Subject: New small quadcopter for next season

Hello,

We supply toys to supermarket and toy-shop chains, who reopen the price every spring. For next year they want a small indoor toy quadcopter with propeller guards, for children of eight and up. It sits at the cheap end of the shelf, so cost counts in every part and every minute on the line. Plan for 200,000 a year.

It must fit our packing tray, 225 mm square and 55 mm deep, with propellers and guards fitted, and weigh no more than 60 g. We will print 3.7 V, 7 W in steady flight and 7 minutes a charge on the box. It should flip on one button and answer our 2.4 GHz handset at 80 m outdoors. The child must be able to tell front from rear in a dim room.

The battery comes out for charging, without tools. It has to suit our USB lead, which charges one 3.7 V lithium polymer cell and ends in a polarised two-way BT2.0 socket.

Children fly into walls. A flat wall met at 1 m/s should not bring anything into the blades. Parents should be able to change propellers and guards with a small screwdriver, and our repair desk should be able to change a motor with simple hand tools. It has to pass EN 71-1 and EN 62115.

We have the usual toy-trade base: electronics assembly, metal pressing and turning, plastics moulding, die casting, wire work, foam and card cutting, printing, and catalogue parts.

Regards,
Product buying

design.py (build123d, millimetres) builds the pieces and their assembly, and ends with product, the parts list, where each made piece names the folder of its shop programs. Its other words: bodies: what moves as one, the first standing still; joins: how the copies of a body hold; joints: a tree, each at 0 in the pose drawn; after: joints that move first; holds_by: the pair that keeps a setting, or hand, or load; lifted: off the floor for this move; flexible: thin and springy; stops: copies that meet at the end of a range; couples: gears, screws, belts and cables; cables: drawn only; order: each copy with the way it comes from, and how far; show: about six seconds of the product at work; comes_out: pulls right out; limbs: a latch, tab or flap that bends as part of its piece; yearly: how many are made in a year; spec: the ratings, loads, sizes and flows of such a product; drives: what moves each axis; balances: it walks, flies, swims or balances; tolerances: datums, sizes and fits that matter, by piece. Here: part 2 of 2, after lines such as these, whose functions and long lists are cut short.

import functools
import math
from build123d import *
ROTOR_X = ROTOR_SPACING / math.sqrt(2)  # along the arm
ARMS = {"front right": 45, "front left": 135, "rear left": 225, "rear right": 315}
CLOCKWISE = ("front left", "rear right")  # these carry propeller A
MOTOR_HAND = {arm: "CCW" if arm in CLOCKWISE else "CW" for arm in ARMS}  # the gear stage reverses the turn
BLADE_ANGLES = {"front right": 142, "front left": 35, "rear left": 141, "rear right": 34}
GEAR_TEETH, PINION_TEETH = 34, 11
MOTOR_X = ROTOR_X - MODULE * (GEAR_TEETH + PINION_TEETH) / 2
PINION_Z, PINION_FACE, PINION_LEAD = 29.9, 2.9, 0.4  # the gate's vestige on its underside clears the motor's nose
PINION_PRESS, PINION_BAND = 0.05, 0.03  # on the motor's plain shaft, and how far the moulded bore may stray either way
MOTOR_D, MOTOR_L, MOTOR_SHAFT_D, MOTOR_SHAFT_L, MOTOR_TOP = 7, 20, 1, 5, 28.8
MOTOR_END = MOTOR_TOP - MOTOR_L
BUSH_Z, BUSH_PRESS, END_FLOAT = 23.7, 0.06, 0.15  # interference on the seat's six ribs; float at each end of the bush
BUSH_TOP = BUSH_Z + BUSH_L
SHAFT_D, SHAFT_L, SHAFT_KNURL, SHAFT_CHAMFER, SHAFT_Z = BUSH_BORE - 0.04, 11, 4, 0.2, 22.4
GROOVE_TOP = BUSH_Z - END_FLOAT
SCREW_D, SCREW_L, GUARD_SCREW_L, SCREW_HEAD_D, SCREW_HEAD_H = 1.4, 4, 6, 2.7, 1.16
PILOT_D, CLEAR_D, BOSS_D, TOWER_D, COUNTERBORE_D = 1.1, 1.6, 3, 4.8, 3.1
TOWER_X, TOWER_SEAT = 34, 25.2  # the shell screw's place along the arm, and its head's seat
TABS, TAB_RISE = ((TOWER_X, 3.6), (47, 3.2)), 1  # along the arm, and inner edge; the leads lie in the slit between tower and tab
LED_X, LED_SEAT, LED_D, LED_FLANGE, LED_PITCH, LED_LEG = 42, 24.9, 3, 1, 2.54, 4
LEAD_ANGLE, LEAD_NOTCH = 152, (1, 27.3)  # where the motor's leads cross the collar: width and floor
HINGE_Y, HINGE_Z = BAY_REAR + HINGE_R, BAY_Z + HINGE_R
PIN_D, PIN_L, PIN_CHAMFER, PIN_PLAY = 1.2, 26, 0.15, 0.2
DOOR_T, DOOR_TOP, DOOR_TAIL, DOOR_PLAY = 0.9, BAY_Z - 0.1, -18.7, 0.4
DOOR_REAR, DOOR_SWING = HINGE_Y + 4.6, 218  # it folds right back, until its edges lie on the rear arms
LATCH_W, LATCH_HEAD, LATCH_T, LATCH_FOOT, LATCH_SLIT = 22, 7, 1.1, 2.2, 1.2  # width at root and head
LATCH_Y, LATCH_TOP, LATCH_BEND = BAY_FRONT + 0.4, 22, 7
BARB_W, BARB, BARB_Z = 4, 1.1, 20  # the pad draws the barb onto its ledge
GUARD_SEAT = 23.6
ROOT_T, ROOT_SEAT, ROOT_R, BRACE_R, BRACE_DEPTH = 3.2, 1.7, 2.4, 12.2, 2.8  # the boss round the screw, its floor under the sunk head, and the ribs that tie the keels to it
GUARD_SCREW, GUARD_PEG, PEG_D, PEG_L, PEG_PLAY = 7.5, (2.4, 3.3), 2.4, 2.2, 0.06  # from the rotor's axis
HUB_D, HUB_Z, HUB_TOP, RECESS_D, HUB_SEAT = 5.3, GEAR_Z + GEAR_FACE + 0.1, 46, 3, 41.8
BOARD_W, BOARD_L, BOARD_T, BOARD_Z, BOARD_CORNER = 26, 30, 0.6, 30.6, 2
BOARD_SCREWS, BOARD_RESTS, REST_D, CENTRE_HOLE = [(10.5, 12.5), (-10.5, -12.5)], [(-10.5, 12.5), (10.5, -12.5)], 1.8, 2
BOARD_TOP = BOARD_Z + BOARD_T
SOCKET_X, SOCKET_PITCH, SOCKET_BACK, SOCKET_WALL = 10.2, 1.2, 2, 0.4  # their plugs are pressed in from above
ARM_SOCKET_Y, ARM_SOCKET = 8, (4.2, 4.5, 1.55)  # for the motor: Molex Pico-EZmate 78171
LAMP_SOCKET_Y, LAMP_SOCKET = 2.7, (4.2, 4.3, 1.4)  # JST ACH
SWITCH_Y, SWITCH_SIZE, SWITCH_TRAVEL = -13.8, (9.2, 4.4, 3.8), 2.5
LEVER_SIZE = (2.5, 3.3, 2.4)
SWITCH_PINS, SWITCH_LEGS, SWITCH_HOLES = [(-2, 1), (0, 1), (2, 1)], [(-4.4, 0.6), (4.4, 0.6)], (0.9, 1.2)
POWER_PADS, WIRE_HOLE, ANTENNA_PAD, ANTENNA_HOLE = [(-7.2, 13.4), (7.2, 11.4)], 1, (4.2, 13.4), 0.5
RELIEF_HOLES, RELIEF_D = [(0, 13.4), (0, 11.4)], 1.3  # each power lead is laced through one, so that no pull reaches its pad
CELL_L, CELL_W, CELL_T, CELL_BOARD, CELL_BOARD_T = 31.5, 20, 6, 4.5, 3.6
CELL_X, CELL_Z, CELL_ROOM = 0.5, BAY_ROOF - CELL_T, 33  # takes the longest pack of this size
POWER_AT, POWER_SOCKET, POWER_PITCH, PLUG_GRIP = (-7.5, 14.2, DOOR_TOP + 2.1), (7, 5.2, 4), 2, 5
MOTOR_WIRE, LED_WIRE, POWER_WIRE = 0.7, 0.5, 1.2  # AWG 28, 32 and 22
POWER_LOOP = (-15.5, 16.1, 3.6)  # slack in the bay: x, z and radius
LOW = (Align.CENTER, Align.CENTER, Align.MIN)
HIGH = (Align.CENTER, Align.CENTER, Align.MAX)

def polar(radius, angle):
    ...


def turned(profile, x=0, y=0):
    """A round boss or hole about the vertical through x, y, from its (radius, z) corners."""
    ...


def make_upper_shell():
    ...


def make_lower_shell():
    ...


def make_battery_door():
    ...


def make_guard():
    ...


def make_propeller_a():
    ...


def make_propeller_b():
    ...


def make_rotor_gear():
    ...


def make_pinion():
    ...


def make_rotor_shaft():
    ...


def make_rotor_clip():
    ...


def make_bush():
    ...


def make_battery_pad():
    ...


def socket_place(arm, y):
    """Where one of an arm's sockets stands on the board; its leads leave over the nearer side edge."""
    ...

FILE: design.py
def make_flight_board():
    with BuildPart() as board:
        with BuildSketch():
            RectangleRounded(BOARD_W, BOARD_L, BOARD_CORNER)
            holes = [(BOARD_SCREWS, CLEAR_D), ([(0, 0)], CENTRE_HOLE), (POWER_PADS, WIRE_HOLE), (RELIEF_HOLES, RELIEF_D), ([ANTENNA_PAD], ANTENNA_HOLE)]
            holes += [([(x, SWITCH_Y + y) for x, y in SWITCH_PINS], SWITCH_HOLES[0]), ([(x, SWITCH_Y + y) for x, y in SWITCH_LEGS], SWITCH_HOLES[1])]
            for places, d in holes:
                with Locations(*places):
                    Circle(d / 2, mode=Mode.SUBTRACT)
        extrude(amount=BOARD_T)
    return board.part


def make_motor_can():
    with BuildPart() as can:
        Cylinder(MOTOR_D / 2, MOTOR_L - 1, align=HIGH)
        fillet(can.edges().group_by(Axis.Z)[-1], 0.4)
        Cylinder(1.25, 0.5, align=LOW)  # front bearing's nose
        with Locations((0, 0, 0.5)):
            Hole(MOTOR_SHAFT_D / 2 + 0.03, MOTOR_L - 2.5)
    return can.part


def make_motor_cap():
    with BuildPart() as cap:  # holds the brushes
        with Locations((0, 0, -MOTOR_L)):
            Cylinder(MOTOR_D / 2 - 0.05, 1, align=LOW)
        chamfer(cap.edges().group_by(Axis.Z)[0], 0.2)
    return cap.part


def make_motor_shaft():
    with BuildPart() as shaft:
        with Locations((0, 0, MOTOR_SHAFT_L)):
            Cylinder(MOTOR_SHAFT_D / 2, MOTOR_SHAFT_L + MOTOR_L - 3.1, align=HIGH)
        chamfer(shaft.edges().group_by(Axis.Z)[-1], 0.1)
    return shaft.part


def make_screw(length=SCREW_L):
    with BuildPart() as screw:
        add(turned([(0.15, -length), (SCREW_D / 2, 1.1 - length), (SCREW_D / 2, 0)]))
        Cylinder(SCREW_HEAD_D / 2, SCREW_HEAD_H, align=LOW)
        fillet(screw.edges().group_by(Axis.Z)[-1], 0.5)
        with BuildSketch(Plane.XY.offset(SCREW_HEAD_H)):
            Rectangle(1.5, 0.35)
            Rectangle(0.35, 1.5)
        extrude(amount=-0.6, mode=Mode.SUBTRACT)
    return screw.part


def make_hinge_pin():
    with BuildPart() as pin:
        Cylinder(PIN_D / 2, PIN_L, align=LOW)
        chamfer(pin.edges().filter_by(GeomType.CIRCLE), PIN_CHAMFER)
    return pin.part


def make_led():
    with BuildPart() as led:
        Cylinder(LED_D / 2 + 0.4, LED_FLANGE, align=LOW)
        Cylinder(LED_D / 2, 5.2, align=LOW)
        fillet(led.edges().group_by(Axis.Z)[-1], LED_D / 2 - 0.05)
        with GridLocations(LED_PITCH, 0, 2, 1):
            Box(0.5, 0.5, LED_LEG, align=HIGH)
    return led.part


def make_switch_body():
    length, depth, height = SWITCH_SIZE
    with BuildPart() as body:
        Box(length, depth, height, align=LOW)
        with Locations((0, -depth / 2, height / 2)):
            Box(LEVER_SIZE[0] + SWITCH_TRAVEL + 0.1, 3, LEVER_SIZE[2] + 0.1, mode=Mode.SUBTRACT)
        with Locations(*SWITCH_PINS):
            Box(0.6, 0.4, 2, align=HIGH)
        with Locations(*SWITCH_LEGS):
            Box(0.3, 1, 2, align=HIGH)
    return body.part


def make_switch_lever():
    with BuildPart() as lever:  # stands at "off"
        with Locations((-SWITCH_TRAVEL / 2, 1.45 - SWITCH_SIZE[1] / 2, SWITCH_SIZE[2] / 2)):
            Box(LEVER_SIZE[0], LEVER_SIZE[1] + 1.45, LEVER_SIZE[2], align=(Align.CENTER, Align.MAX, Align.CENTER))
        fillet(lever.faces().sort_by(Axis.Y)[0].edges(), 0.4)
    return lever.part


def plug_body(size, play=0):
    """A two-way plug for the socket of that size; two bevels at its back key it."""
    width, depth, height = size
    with BuildPart() as body:
        with Locations((0, SOCKET_BACK - depth / 2, height)):
            Box(width - 2 * SOCKET_WALL + play, depth - 2 * SOCKET_WALL + play, height - SOCKET_WALL, align=HIGH)
        chamfer(body.edges().filter_by(Axis.Z).group_by(Axis.Y)[-1], 0.6)
    return body.part


def make_socket(size):
    width, depth, height = size
    with BuildPart() as socket:
        with Locations((0, SOCKET_BACK - depth / 2)):
            Box(*size, align=LOW)
        add(plug_body(size, -0.02), mode=Mode.SUBTRACT)
        with Locations((0, SOCKET_BACK - depth, height)):  # the leads' way out
            Box(2 * SOCKET_PITCH, 1.2, 0.9, align=HIGH, mode=Mode.SUBTRACT)
    return socket.part


def make_plug(size):
    with BuildPart() as plug:
        add(plug_body(size))
        chamfer(plug.faces().sort_by(Axis.Z)[0].edges(), 0.15)
    return plug.part


def make_battery_cell():
    with BuildPart() as cell:
        with Locations((-CELL_BOARD / 2, 0)):
            Box(CELL_L - CELL_BOARD, CELL_W, CELL_T, align=LOW)
        fillet(cell.edges().filter_by(Axis.X), 2)
        fillet(cell.faces().sort_by(Axis.X)[0].edges(), 0.8)
    return cell.part


def make_battery_guard():
    with BuildPart() as board:  # the protection board under its tape
        with Locations(((CELL_L - CELL_BOARD) / 2, 0, CELL_T / 2)):
            Box(CELL_BOARD, CELL_W - 1.5, CELL_BOARD_T)
        fillet(board.faces().sort_by(Axis.X)[-1].edges(), 0.5)
    return board.part


def power_plug_body(play=0):
    """The part of the battery's plug that enters its socket; two bevels polarise it."""
    with BuildPart() as body:
        with Locations((POWER_SOCKET[0] / 2 - 1.5, 0)):
            Box(4, POWER_SOCKET[1] - 1.2 + play, POWER_SOCKET[2] - 1.2 + play)
        chamfer(body.edges().filter_by(Axis.X).group_by(Axis.Z)[-1], 0.7)
    return body.part


def make_power_socket():
    with BuildPart() as socket:
        Box(*POWER_SOCKET)
        add(power_plug_body(-0.02), mode=Mode.SUBTRACT)
    return socket.part


def make_battery_plug():
    with BuildPart() as plug:
        add(power_plug_body())
        length, width, height = POWER_SOCKET
        with Locations((length / 2 + PLUG_GRIP / 2, 0)):  # grip, with a ridge at its end
            Box(PLUG_GRIP, width - 0.8, height - 0.8)
        with Locations((length / 2 + PLUG_GRIP - 0.5, 0)):
            Box(1, width, height)
    return plug.part


def arm_place(arm, x, z=0, turn=0):
    return Location((*polar(x, ARMS[arm]), z), ARMS[arm] + turn)


def rotor_place(arm, z=0):
    return arm_place(arm, ROTOR_X, z, BLADE_ANGLES[arm] - ARMS[arm])


def pinion_place(arm):
    """Turned so that its teeth lie in the gear's gaps."""
    return arm_place(arm, MOTOR_X, 0, -(BLADE_ANGLES[arm] - ARMS[arm] - 180 / GEAR_TEETH) * GEAR_TEETH / PINION_TEETH)


if __name__ == "__main__":
    down = Rot(180, 0, 0)
    guard, propeller_a, propeller_b = make_guard(), make_propeller_a(), make_propeller_b()
    gear, pinion, shaft, clip, bush, led = make_rotor_gear(), make_pinion(), make_rotor_shaft(), make_rotor_clip(), make_bush(), make_led()
    can, cap, motor_shaft, screw, guard_screw = make_motor_can(), make_motor_cap(), make_motor_shaft(), make_screw(), make_screw(GUARD_SCREW_L)
    arm_socket, arm_plug, lamp_socket, lamp_plug = make_socket(ARM_SOCKET), make_plug(ARM_SOCKET), make_socket(LAMP_SOCKET), make_plug(LAMP_SOCKET)
    on_board, in_bay = Location((0, SWITCH_Y, BOARD_TOP)), Location((CELL_X, 0, CELL_Z))
    cw_motors, ccw_motors = ([arm_place(arm, MOTOR_X, MOTOR_TOP) for arm in ARMS if MOTOR_HAND[arm] == hand] for hand in ("CW", "CCW"))
    assembly = Compound(children=[
        Location() * make_lower_shell(),  # Lower shell-1
        Location() * make_upper_shell(),  # Upper shell-1
        Location() * make_battery_door(),  # Battery door-1
        Location((-PIN_L / 2, HINGE_Y, HINGE_Z), (0, 90, 0)) * make_hinge_pin(),  # Hinge pin-1
        *[arm_place(arm, ROTOR_X) * guard for arm in ARMS],  # Guard
        *[rotor_place(arm) * propeller_a for arm in ARMS if arm in CLOCKWISE],  # Propeller A
        *[rotor_place(arm) * propeller_b for arm in ARMS if arm not in CLOCKWISE],  # Propeller B
        *[rotor_place(arm) * gear for arm in ARMS],  # Rotor gear
        *[rotor_place(arm, SHAFT_Z) * shaft for arm in ARMS],  # Rotor shaft
        *[arm_place(arm, ROTOR_X, GROOVE_TOP) * clip for arm in ARMS],  # Rotor clip
        *[arm_place(arm, ROTOR_X, BUSH_Z) * bush for arm in ARMS],  # Bush
        *[pinion_place(arm) * pinion for arm in ARMS],  # Pinion
        *[place * can for place in cw_motors],  # Motor can CW
        *[place * cap for place in cw_motors],  # Motor cap CW
        *[place * motor_shaft for place in cw_motors],  # Motor shaft CW
        *[place * can for place in ccw_motors],  # Motor can CCW
        *[place * cap for place in ccw_motors],  # Motor cap CCW
        *[place * motor_shaft for place in ccw_motors],  # Motor shaft CCW
        *[arm_place(arm, LED_X, LED_SEAT + LED_FLANGE, 90) * down * led for arm in ARMS if "front" in arm],  # Front LED
        *[arm_place(arm, LED_X, LED_SEAT + LED_FLANGE, 90) * down * led for arm in ARMS if "rear" in arm],  # Rear LED
        Location((0, 0, BOARD_Z)) * make_flight_board(),  # Flight board-1
        on_board * make_switch_body(),  # Switch body-1
        on_board * make_switch_lever(),  # Switch lever-1
        *[socket_place(arm, ARM_SOCKET_Y) * arm_socket for arm in ARMS],  # Arm socket
        *[socket_place(arm, ARM_SOCKET_Y) * arm_plug for arm in ARMS],  # Arm plug
        *[socket_place(arm, LAMP_SOCKET_Y) * lamp_socket for arm in ARMS],  # Lamp socket
        *[socket_place(arm, LAMP_SOCKET_Y) * lamp_plug for arm in ARMS],  # Lamp plug
        in_bay * make_battery_cell(),  # Battery cell-1
        in_bay * make_battery_guard(),  # Battery protection-1
        Location((0, 0, DOOR_TOP)) * make_battery_pad(),  # Battery pad-1
        Location(POWER_AT) * make_power_socket(),  # Power socket-1
        Location(POWER_AT) * make_battery_plug(),  # Battery plug-1
        *[arm_place(arm, TOWER_X, TOWER_SEAT) * down * screw for arm in ARMS],  # Shell screw
        *[arm_place(arm, ROTOR_X + GUARD_SCREW, GUARD_SEAT - ROOT_SEAT) * down * guard_screw for arm in ARMS],  # Guard screw
        *[rotor_place(arm, HUB_SEAT) * screw for arm in ARMS],  # Propeller screw
        *[Location((x, y, BOARD_TOP)) * screw for x, y in BOARD_SCREWS],  # Board screw
    ])


# Electrics
#   Battery rail: one pouch cell, 3.7 V (4.2 full), whose protection opens at 7.5 A; 9 A battery plug and socket, and AWG 22 power leads to J1.
#   Motor rail: 3.7 V, 1.75 A in hover and 5.6 A at full throttle, from J1 through MOSFET Q5. The slide switch works Q5, so "off" cuts drives and logic.
#   Logic rail: 2.5 V, 40 mA, from regulator U4; it feeds controller U1, gyroscope and accelerometer U2 and receiver U3 with its wire antenna.
#   Motors: switched low by Q1 to Q4, with 2 A flyback diodes; two AWG 28 leads from a 2.5 A plug (J2 to J5). Red or white is plus.
#     A 47 milliohm shunt under each MOSFET goes to the controller, which holds each motor to 1.4 A in starts and climbs, and stops all four when one is blocked.
#     If that fails, the motor's own resettable fuse (F1 to F4, 2 A; it holds a climb on the warm board) trips on a stall.
#   LEDs: 5 mA (white) and 12 mA (red) from the motor rail, switched low by Q6; two 0.5 mm leads from a plug of their own (J7 to J10).
#   There are no brakes or encoders. The controller's firmware, the handset and the charging lead are left out
def cable(d, finish, place, points, start, end):
    """A lead through points given at place, which leaves along start and arrives along end."""
    points = [Vector(p) for p in points]
    ways = [Vector(start), *((b - a).normalized() + (c - b).normalized() for a, b, c in zip(points, points[1:], points[2:])), Vector(end)]
    listed = lambda v: [round(c, 3) for c in v]
    return {"d": d, "finish": finish, "through": [["frame", listed((place * Pos(p)).position), listed((place * Pos(w.normalized())).position)] for p, w in zip(points, ways)]}


def arm_cables(arm):
    """Two motor leads and two LED leads. They leave the board's side edge and lie one above the other in the slit beside the arm's tower."""
    place, up, down = Rot(0, 0, ARMS[arm]), (0, 0, 1), (0, 0, -1)
    sx, sy = (math.copysign(1, v) for v in polar(1, ARMS[arm]))
    near, slit, outward = -sx * sy, (TOWER_D / 2 + TABS[0][1]) / 2 + 0.03, (place.inverse() * Pos(sx, 0)).position
    colours = ("red", "blue") if MOTOR_HAND[arm] == "CW" else ("white", "black")
    cables = []
    for way in (0, 1):
        def from_plug(y, size, *steps):
            x0, y0, z0 = (socket_place(arm, y) * Pos((way - 0.5) * SOCKET_PITCH, SOCKET_BACK + SOCKET_WALL - size[1], size[2] - 0.45)).position
            return [tuple((place.inverse() * Pos(x0 + sx * u, y0 + sy * v, z0 + w)).position) for u, v, w in ((0, 0, 0), (0.8, 0, 0), *steps)]

        s, low = near * (1 - 2 * way), 23.4 + way * (MOTOR_WIRE + 0.05)
        slot = lambda r, z: (MOTOR_X + polar(r, LEAD_ANGLE)[0], s * polar(r, LEAD_ANGLE)[1], z)
        over = LEAD_NOTCH[1] + MOTOR_WIRE / 2 + 0.2
        run = [(TOWER_X - 6, near * slit, low + 0.6), *[(TOWER_X + u, near * slit, low) for u in (-1.5, 1.5)], (LED_X, near * 3, low + 1.9), (TABS[1][0], near * 1.5 + s * 0.7, low + 2.4), (51.5, s * 3.3, over - 0.2)]
        drop = [slot(6.3, over), *[slot(6.2 - polar(2.15, a)[0], over - 2.15 + polar(2.15, a)[1]) for a in (45, 0)], slot(4.05, 17), *[slot(1.9 + polar(2.15, a)[0], MOTOR_END + polar(2.15, a)[1]) for a in (0, -60, -120, -180)]]
        cables.append(cable(MOTOR_WIRE, colours[way] + " plastic", place, from_plug(ARM_SOCKET_Y, ARM_SOCKET, (3.4, 1, -0.9), (5.2, 4.5, -3.8)) + run + drop, outward, up))

        low, leg = 24.8 + way * (LED_WIRE + 0.05), LED_SEAT + LED_FLANGE + LED_LEG
        run = [(TOWER_X - 8, near * (slit + 1.2), low + 1), *[(TOWER_X + u, near * slit, low) for u in (-1.5, 1)], (TOWER_X + 3.4, near * 2.6, low + 1.8)]
        rise = [(LED_X - 3.6, near * 0.7 + s * 1.1, leg), *[(LED_X - 1.7 + polar(1.7, a)[0], s * LED_PITCH / 2, leg + polar(1.7, a)[1]) for a in (120, 60, 0)]]
        cables.append(cable(LED_WIRE, ("green", "yellow")[way] + " plastic", place, from_plug(LAMP_SOCKET_Y, LAMP_SOCKET, (3.2, 1.2, -0.7), (4.8, 5.5, -2.8)) + run + rise, outward, down))
    return cables


def supply_cables():
    """The battery's leads, the power leads, whose loop lets their socket hang out of the bay, and the antenna."""
    (x, y, z), (cx, cz, r) = POWER_AT, POWER_LOOP
    cables = []
    for s, colour, (pad_x, _), (hole_x, hole_y) in zip((1, -1), ("red", "black"), POWER_PADS, RELIEF_HOLES):
        lane, tab, under = y + s * POWER_PITCH / 2, CELL_X + (CELL_L - CELL_BOARD) / 2 + s * 0.7, CELL_Z + (CELL_T - CELL_BOARD_T - POWER_WIRE) / 2
        bend = [(tab - r - 0.2 + u, lane - r - 0.2 + v, z + 0.2) for u, v in (polar(r + 0.2, a) for a in (0, 45, 90))]
        cables.append(cable(POWER_WIRE, colour + " plastic", Location(), [(tab, -CELL_W / 4, under), *bend, (x + POWER_SOCKET[0] / 2 + PLUG_GRIP, lane, z)], (0, 1, 0), (-1, 0, 0)))
        cables[-1]["through"][0][0] = "battery"
        loop = [(x - POWER_SOCKET[0] / 2, z), *[(cx + u, cz + v) for u, v in (polar(r, a) for a in (270, 225, 180, 135, 90))]]
        loop += [(hole_x - r + u, cz + 2 * r + v) for u, v in (polar(r, a) for a in (270, 315, 360))]
        arch = [((hole_x + pad_x) / 2 + u, hole_y, BOARD_TOP + v) for u, v in (polar((hole_x - pad_x) / 2, -a * s) for a in (0, -45, -90, -135, -180))]
        cables.append(cable(POWER_WIRE, colour + " plastic", Location(), [*[(u, lane, v) for u, v in loop], (hole_x, hole_y, BOARD_Z - 0.5), *arch], (-1, 0, 0), (0, 0, -1)))
    ax, ay = ANTENNA_PAD
    in_arm = [tuple((Rot(0, 0, ARMS["front right"]) * Pos(p)).position) for p in ((22, 4.6, 24.6), (TOWER_X - 2, 3.03, 23.8), (TOWER_X + 4, 3.03, 24.2))]  # in the tower's other slit
    return cables + [cable(0.6, "white plastic", Location(), [(ax, ay, BOARD_Z), (ax + 0.7, ay + 0.7, BOARD_Z - 2.8), (ax + 3, ay + 2.4, BOARD_Z - 4.8), *in_arm], (0, 0, -1), (1, 1, 0))]


copies = lambda name, count=4: [f"{name}-{k + 1}" for k in range(count)]
NUMBER = {arm: k + 1 for k, arm in enumerate(ARMS)}
PROPELLER = {"front right": "Propeller B-1", "front left": "Propeller A-1", "rear left": "Propeller B-2", "rear right": "Propeller A-2"}
MOTOR_COPY = {arm: f"{MOTOR_HAND[arm]}-{1 if 'front' in arm else 2}" for arm in ARMS}
SPIN = {arm: [0, 0, -1 if arm in CLOCKWISE else 1] for arm in ARMS}
LEDS = copies("Front LED", 2) + copies("Rear LED", 2)
SOCKETS, PLUGS = copies("Arm socket") + copies("Lamp socket"), copies("Arm plug") + copies("Lamp plug")
UP, DOWN = [0, 0, 1], [0, 0, -1]
BLACK = "#161418 plastic"
MOTORS = {hand: f"720 brushed coreless drone motor with end cap, {way}, 3.7 V, 1.4 A, 48000 rpm, shaft 1" for hand, way in (("CW", "clockwise"), ("CCW", "anticlockwise"))}
SWITCH = "slide switch SPDT, 9.2 x 4.4, 2.5 mm travel, orange lever, right angle, 0.3 A"
BATTERY = "lithium polymer pouch cell 602030, 3.7 V, 300 mAh, 25C, with protection board and thermistor"
SCREW = {"bought": f"TAPPING {SCREW_D}x{SCREW_L}", "finish": "blackened steel"}

product = {
    "name": "Mini drone 360, geared toy quadcopter with propeller guards",
    "yearly": 200000,
    "pieces": {
        "Lower shell": {"folder": "lower_shell", "material": "ABS", "finish": BLACK},
        "Upper shell": {"folder": "upper_shell", "material": "ABS", "finish": BLACK},
        "Battery door": {"folder": "battery_door", "material": "ABS", "finish": BLACK},
        "Guard": {"folder": "guard", "material": "PP", "finish": BLACK},
        "Propeller A": {"folder": "propeller_a", "material": "PP", "finish": BLACK},
        "Propeller B": {"folder": "propeller_b", "material": "PP", "finish": BLACK},
        "Rotor gear": {"folder": "rotor_gear", "material": "acetal (POM)", "finish": "#c4c6cb plastic"},
        "Pinion": {"folder": "pinion", "material": "acetal (POM)", "finish": "#c4c6cb plastic"},
        "Rotor shaft": {"folder": "rotor_shaft", "material": "stainless steel 420", "finish": "stainless steel"},
        "Flight board": {"folder": "flight_board", "material": "FR4", "finish": "green"},
        "Battery pad": {"folder": "battery_pad", "material": "foam", "finish": "dark grey foam"},
        "Hinge pin": {"folder": "hinge_pin", "material": "stainless steel 304", "finish": "stainless steel"},
        **{f"Motor can {hand}": {"bought": motor, "material": "steel, nickel plated", "finish": "nickel", "grams": 3.21} for hand, motor in MOTORS.items()},
        **{f"Motor cap {hand}": {"bought": motor, "material": "PA6", "finish": "#1d4f6e plastic", "grams": 0.1} for hand, motor in MOTORS.items()},
        **{f"Motor shaft {hand}": {"bought": motor, "material": "stainless steel", "finish": "steel", "grams": 0.18} for hand, motor in MOTORS.items()},
        "Bush": {"bought": "flanged sintered bronze bush 1.5 x 3 x 5, flange 4 x 0.5, oil-soaked", "material": "sintered bronze SINT-A50, oil-soaked", "finish": "bronze", "grams": 0.19},
        "Rotor clip": {"bought": "E-clip DIN 6799 1.2", "material": "spring steel", "finish": "blackened steel", "grams": 0.01, "flexible": True},
        "Front LED": {"bought": "LED 3", "finish": "clear"},
        "Rear LED": {"bought": "LED 3", "finish": "red plastic"},
        "Switch body": {"bought": SWITCH, "material": "zinc steel", "finish": "zinc steel", "grams": 0.35},
        "Switch lever": {"bought": SWITCH, "material": "pom", "finish": "#d98a35 plastic", "grams": 0.04},
        "Arm socket": {"bought": "Pico-EZmate 78171 board socket, 2 ways, 1.2 mm, keyed, 2.5 A", "material": "LCP", "finish": "black plastic", "grams": 0.04},
        "Arm plug": {"bought": "Pico-EZmate 78172 crimp plug, 2 ways, 1.2 mm, keyed, 2.5 A", "material": "LCP", "finish": "white plastic", "grams": 0.02},
        "Lamp socket": {"bought": "JST ACH BM02B board socket, 2 ways, 1.2 mm, keyed, 2 A", "material": "LCP", "finish": "white plastic", "grams": 0.03},
        "Lamp plug": {"bought": "JST ACHR crimp plug, 2 ways, 1.2 mm, keyed, 2 A", "material": "PBT", "finish": "white plastic", "grams": 0.02},
        "Battery cell": {"bought": BATTERY, "material": "foil pouch, lithium polymer", "finish": "silver foil", "grams": 7.2},
        "Battery protection": {"bought": BATTERY, "material": "circuit board under polyimide tape", "finish": "yellow tape", "grams": 0.5},
        "Power socket": {"bought": "BT2.0 battery lead socket, 2 ways, 2.0 mm, polarised, 9 A", "material": "PA6", "finish": "white plastic", "grams": 0.2},
        "Battery plug": {"bought": "BT2.0 battery lead plug, 2 ways, 2.0 mm, polarised, 9 A", "material": "PA6", "finish": "white plastic", "grams": 0.2},
        "Shell screw": SCREW,
        "Guard screw": {**SCREW, "bought": f"TAPPING {SCREW_D}x{GUARD_SCREW_L}"},
        "Propeller screw": SCREW,
        "Board screw": SCREW,
    },
    "bodies": {
        "frame": ["Lower shell-1"],
        **{f"{arm} rotor": [PROPELLER[arm], f"Rotor gear-{n}", f"Rotor shaft-{n}", f"Rotor clip-{n}", f"Propeller screw-{n}"] for arm, n in NUMBER.items()},
        **{f"{arm} motor": [f"Motor shaft {MOTOR_COPY[arm]}", f"Pinion-{n}"] for arm, n in NUMBER.items()},
        "door": ["Battery door-1", "Hinge pin-1", "Battery pad-1"],
        "lever": ["Switch lever-1"],
        "battery": ["Battery cell-1", "Battery protection-1"],
    },
    "joins": [
        *[[copy, "Lower shell-1", "press"] for copy in copies("Bush") + [f"Motor can {copy}" for copy in MOTOR_COPY.values()]],
        *[[copy, "Lower shell-1", "glue"] for copy in LEDS],
        *[[f"Rotor gear-{n}", f"Rotor shaft-{n}", "press"] for n in NUMBER.values()],
        *[[f"Rotor clip-{n}", f"Rotor shaft-{n}", "clamp"] for n in NUMBER.values()],
        *[[f"Pinion-{n}", f"Motor shaft {MOTOR_COPY[arm]}", "press"] for arm, n in NUMBER.items()],
        *[[copy, "Flight board-1", "solder"] for copy in SOCKETS + ["Switch body-1"]],
        *[[plug, socket, "press"] for plug, socket in zip(PLUGS, SOCKETS)],  # friction lock, pulled apart by hand
        ["Battery plug-1", "Power socket-1", "press"],  # pushed together by hand; the pair lies in the bay on its leads and comes out with the cell
        ["Battery pad-1", "Battery door-1", "glue"],  # self-adhesive
        ["Hinge pin-1", "Battery door-1", "press"],
    ],

    "joints": [
        *[{"name": f"{arm} rotor", "type": "hinge", "on": "frame", "moves": f"{arm} rotor", "at": [*polar(ROTOR_X, a), BUSH_TOP], "axis": SPIN[arm]} for arm, a in ARMS.items()],
        *[{"name": f"{arm} motor", "type": "hinge", "on": "frame", "moves": f"{arm} motor", "at": [*polar(MOTOR_X, a), MOTOR_TOP], "axis": SPIN[arm]} for arm, a in ARMS.items()],
        {"name": "door", "type": "hinge", "on": "frame", "moves": "door", "at": [0, HINGE_Y, HINGE_Z], "axis": [-1, 0, 0], "range": [0, DOOR_SWING],
         "after": {"latch": LATCH_BEND}, "holds_by": ["Battery door-1", "Lower shell-1"], "lifted": True},
        # The cell has no guide: the door's pad presses it against the deck between fences, and it drops out on its leads when the door is open
        {"name": "battery", "type": "slide", "on": "frame", "moves": "battery", "at": [CELL_X, 0, CELL_Z], "axis": DOWN, "range": [0, 10], "comes_out": True,
         "after": {"latch": LATCH_BEND, "door": DOOR_SWING}, "holds_by": ["Battery cell-1", "Battery pad-1"], "lifted": True},
        {"name": "power switch", "type": "slide", "on": "frame", "moves": "lever", "at": [0, SWITCH_Y, BOARD_TOP + SWITCH_SIZE[2] / 2], "axis": [1, 0, 0],
         "range": [0, SWITCH_TRAVEL], "holds_by": ["Switch lever-1", "Switch body-1"]},
    ],
    "limbs": [{"name": "latch", "of": "Battery door-1", "box": [[-LATCH_W / 2 - 1, LATCH_Y - BARB - 0.2, DOOR_TOP + 0.1], [LATCH_W / 2 + 1, LATCH_Y + 3, LATCH_TOP + 1]],
               "at": [0, LATCH_Y + LATCH_T / 2, DOOR_TOP], "axis": [-1, 0, 0], "range": [0, LATCH_BEND]}],
    "stops": [{"joint": "door", "at": DOOR_SWING, "between": ["Battery door-1", "Lower shell-1"]}],
    "couples": [{"follows": f"{arm} motor", "drive": f"{arm} rotor", "ratio": -GEAR_TEETH / PINION_TEETH, "between": [f"Pinion-{n}", f"Rotor gear-{n}"]} for arm, n in NUMBER.items()],
    # Hover takes 1.2 mN m at 6,360 rpm. At the limit of 1.4 A the stage gives 2.5 mN m and 9,300 rpm, and the four propellers lift 2.1 times the weight
    "drives": [{"joint": f"{arm} rotor", "by": [f"Motor can {copy}", f"Motor shaft {copy}"], "rated": 0.0016, "peak": 0.0025, "speed": 55800, "brake": False} for arm, copy in MOTOR_COPY.items()],
    "balances": True,  # it flies
    "tolerances": {"Pinion": {"features": [{"at": [0, 0, PINION_Z + PINION_FACE / 2], "size": [-PINION_BAND, PINION_BAND]}]}},
    "cables": [c for arm in ARMS for c in arm_cables(arm)] + supply_cables(),
    "order": [
        {"put": ["Lower shell-1"]},
        {"put": copies("Bush"), "from": UP, "travel": 8},
        {"put": LEDS, "from": UP, "travel": 14},
        *[step for arm, n in NUMBER.items() for step in (
            {"group": f"motor {n}", "steps": [{"put": [f"Motor {part} {MOTOR_COPY[arm]}" for part in ("can", "cap", "shaft")]}, {"put": [f"Pinion-{n}"], "from": UP, "travel": 6}]},
            {"put": [f"@motor {n}"], "from": UP, "travel": 26},
            {"group": f"rotor {n}", "steps": [{"put": [f"Rotor shaft-{n}"]}, {"put": [f"Rotor gear-{n}"], "from": UP, "travel": 8}]},
            {"put": [f"@rotor {n}"], "from": UP, "travel": 14},
            {"put": [f"Rotor clip-{n}"], "from": [*polar(1, ARMS[arm]), 0], "travel": 14})],
        {"put": ["Power socket-1"], "path": [[-POWER_AT[0], 0, 0], [0, 0, 24]]},  # on the board's leads, down through the deck
        {"group": "board", "steps": [
            {"put": ["Flight board-1"]},
            {"put": ["Switch body-1", "Switch lever-1"], "from": UP, "travel": 5},
            {"put": SOCKETS, "from": UP, "travel": 5}]},
        {"put": ["@board"], "from": UP, "travel": 15},
        {"put": copies("Board screw", 2), "from": UP, "travel": 12},
        {"put": PLUGS, "from": UP, "travel": 8},
        {"put": ["Upper shell-1"], "from": UP, "travel": 20},
        {"put": copies("Shell screw"), "from": DOWN, "travel": 36},
        {"put": copies("Guard"), "from": DOWN, "travel": 42},
        {"put": copies("Guard screw"), "from": DOWN, "travel": 30},
        {"put": list(PROPELLER.values()), "from": UP, "travel": 12},
        {"put": copies("Propeller screw"), "from": UP, "travel": 12},
        {"put": ["Battery cell-1", "Battery protection-1"], "from": DOWN, "travel": 22},
        {"put": ["Battery plug-1"], "path": [[5, 0, 0], [0, 0, -20]]},
        {"group": "door", "steps": [{"put": ["Battery door-1"]}, {"put": ["Battery pad-1"], "from": UP, "travel": 12}]},
        {"put": ["@door"], "path": [[0, 0.7, 0], [0, 0, -24]]},
        {"put": ["Hinge pin-1"], "from": [1, 0, 0], "travel": 36},
    ],
    "show": [
        {"move": {"power switch": SWITCH_TRAVEL}, "seconds": 0.6},
        {"light": True, "seconds": 0.4},
        {"move": {f"{arm} rotor": 360 for arm in ARMS}, "seconds": 1.2},
        {"move": {f"{arm} rotor": 2160 for arm in ARMS}, "seconds": 2.2, "steady": True},
        {"move": {f"{arm} rotor": 3960 if arm in CLOCKWISE else 3240 for arm in ARMS}, "seconds": 1.8, "steady": True},
    ],
    "spec": {"grams": 47, "size": [201, 201, 46], "volts": 3.7, "watts": 7, "run_hours": 0.117},
}
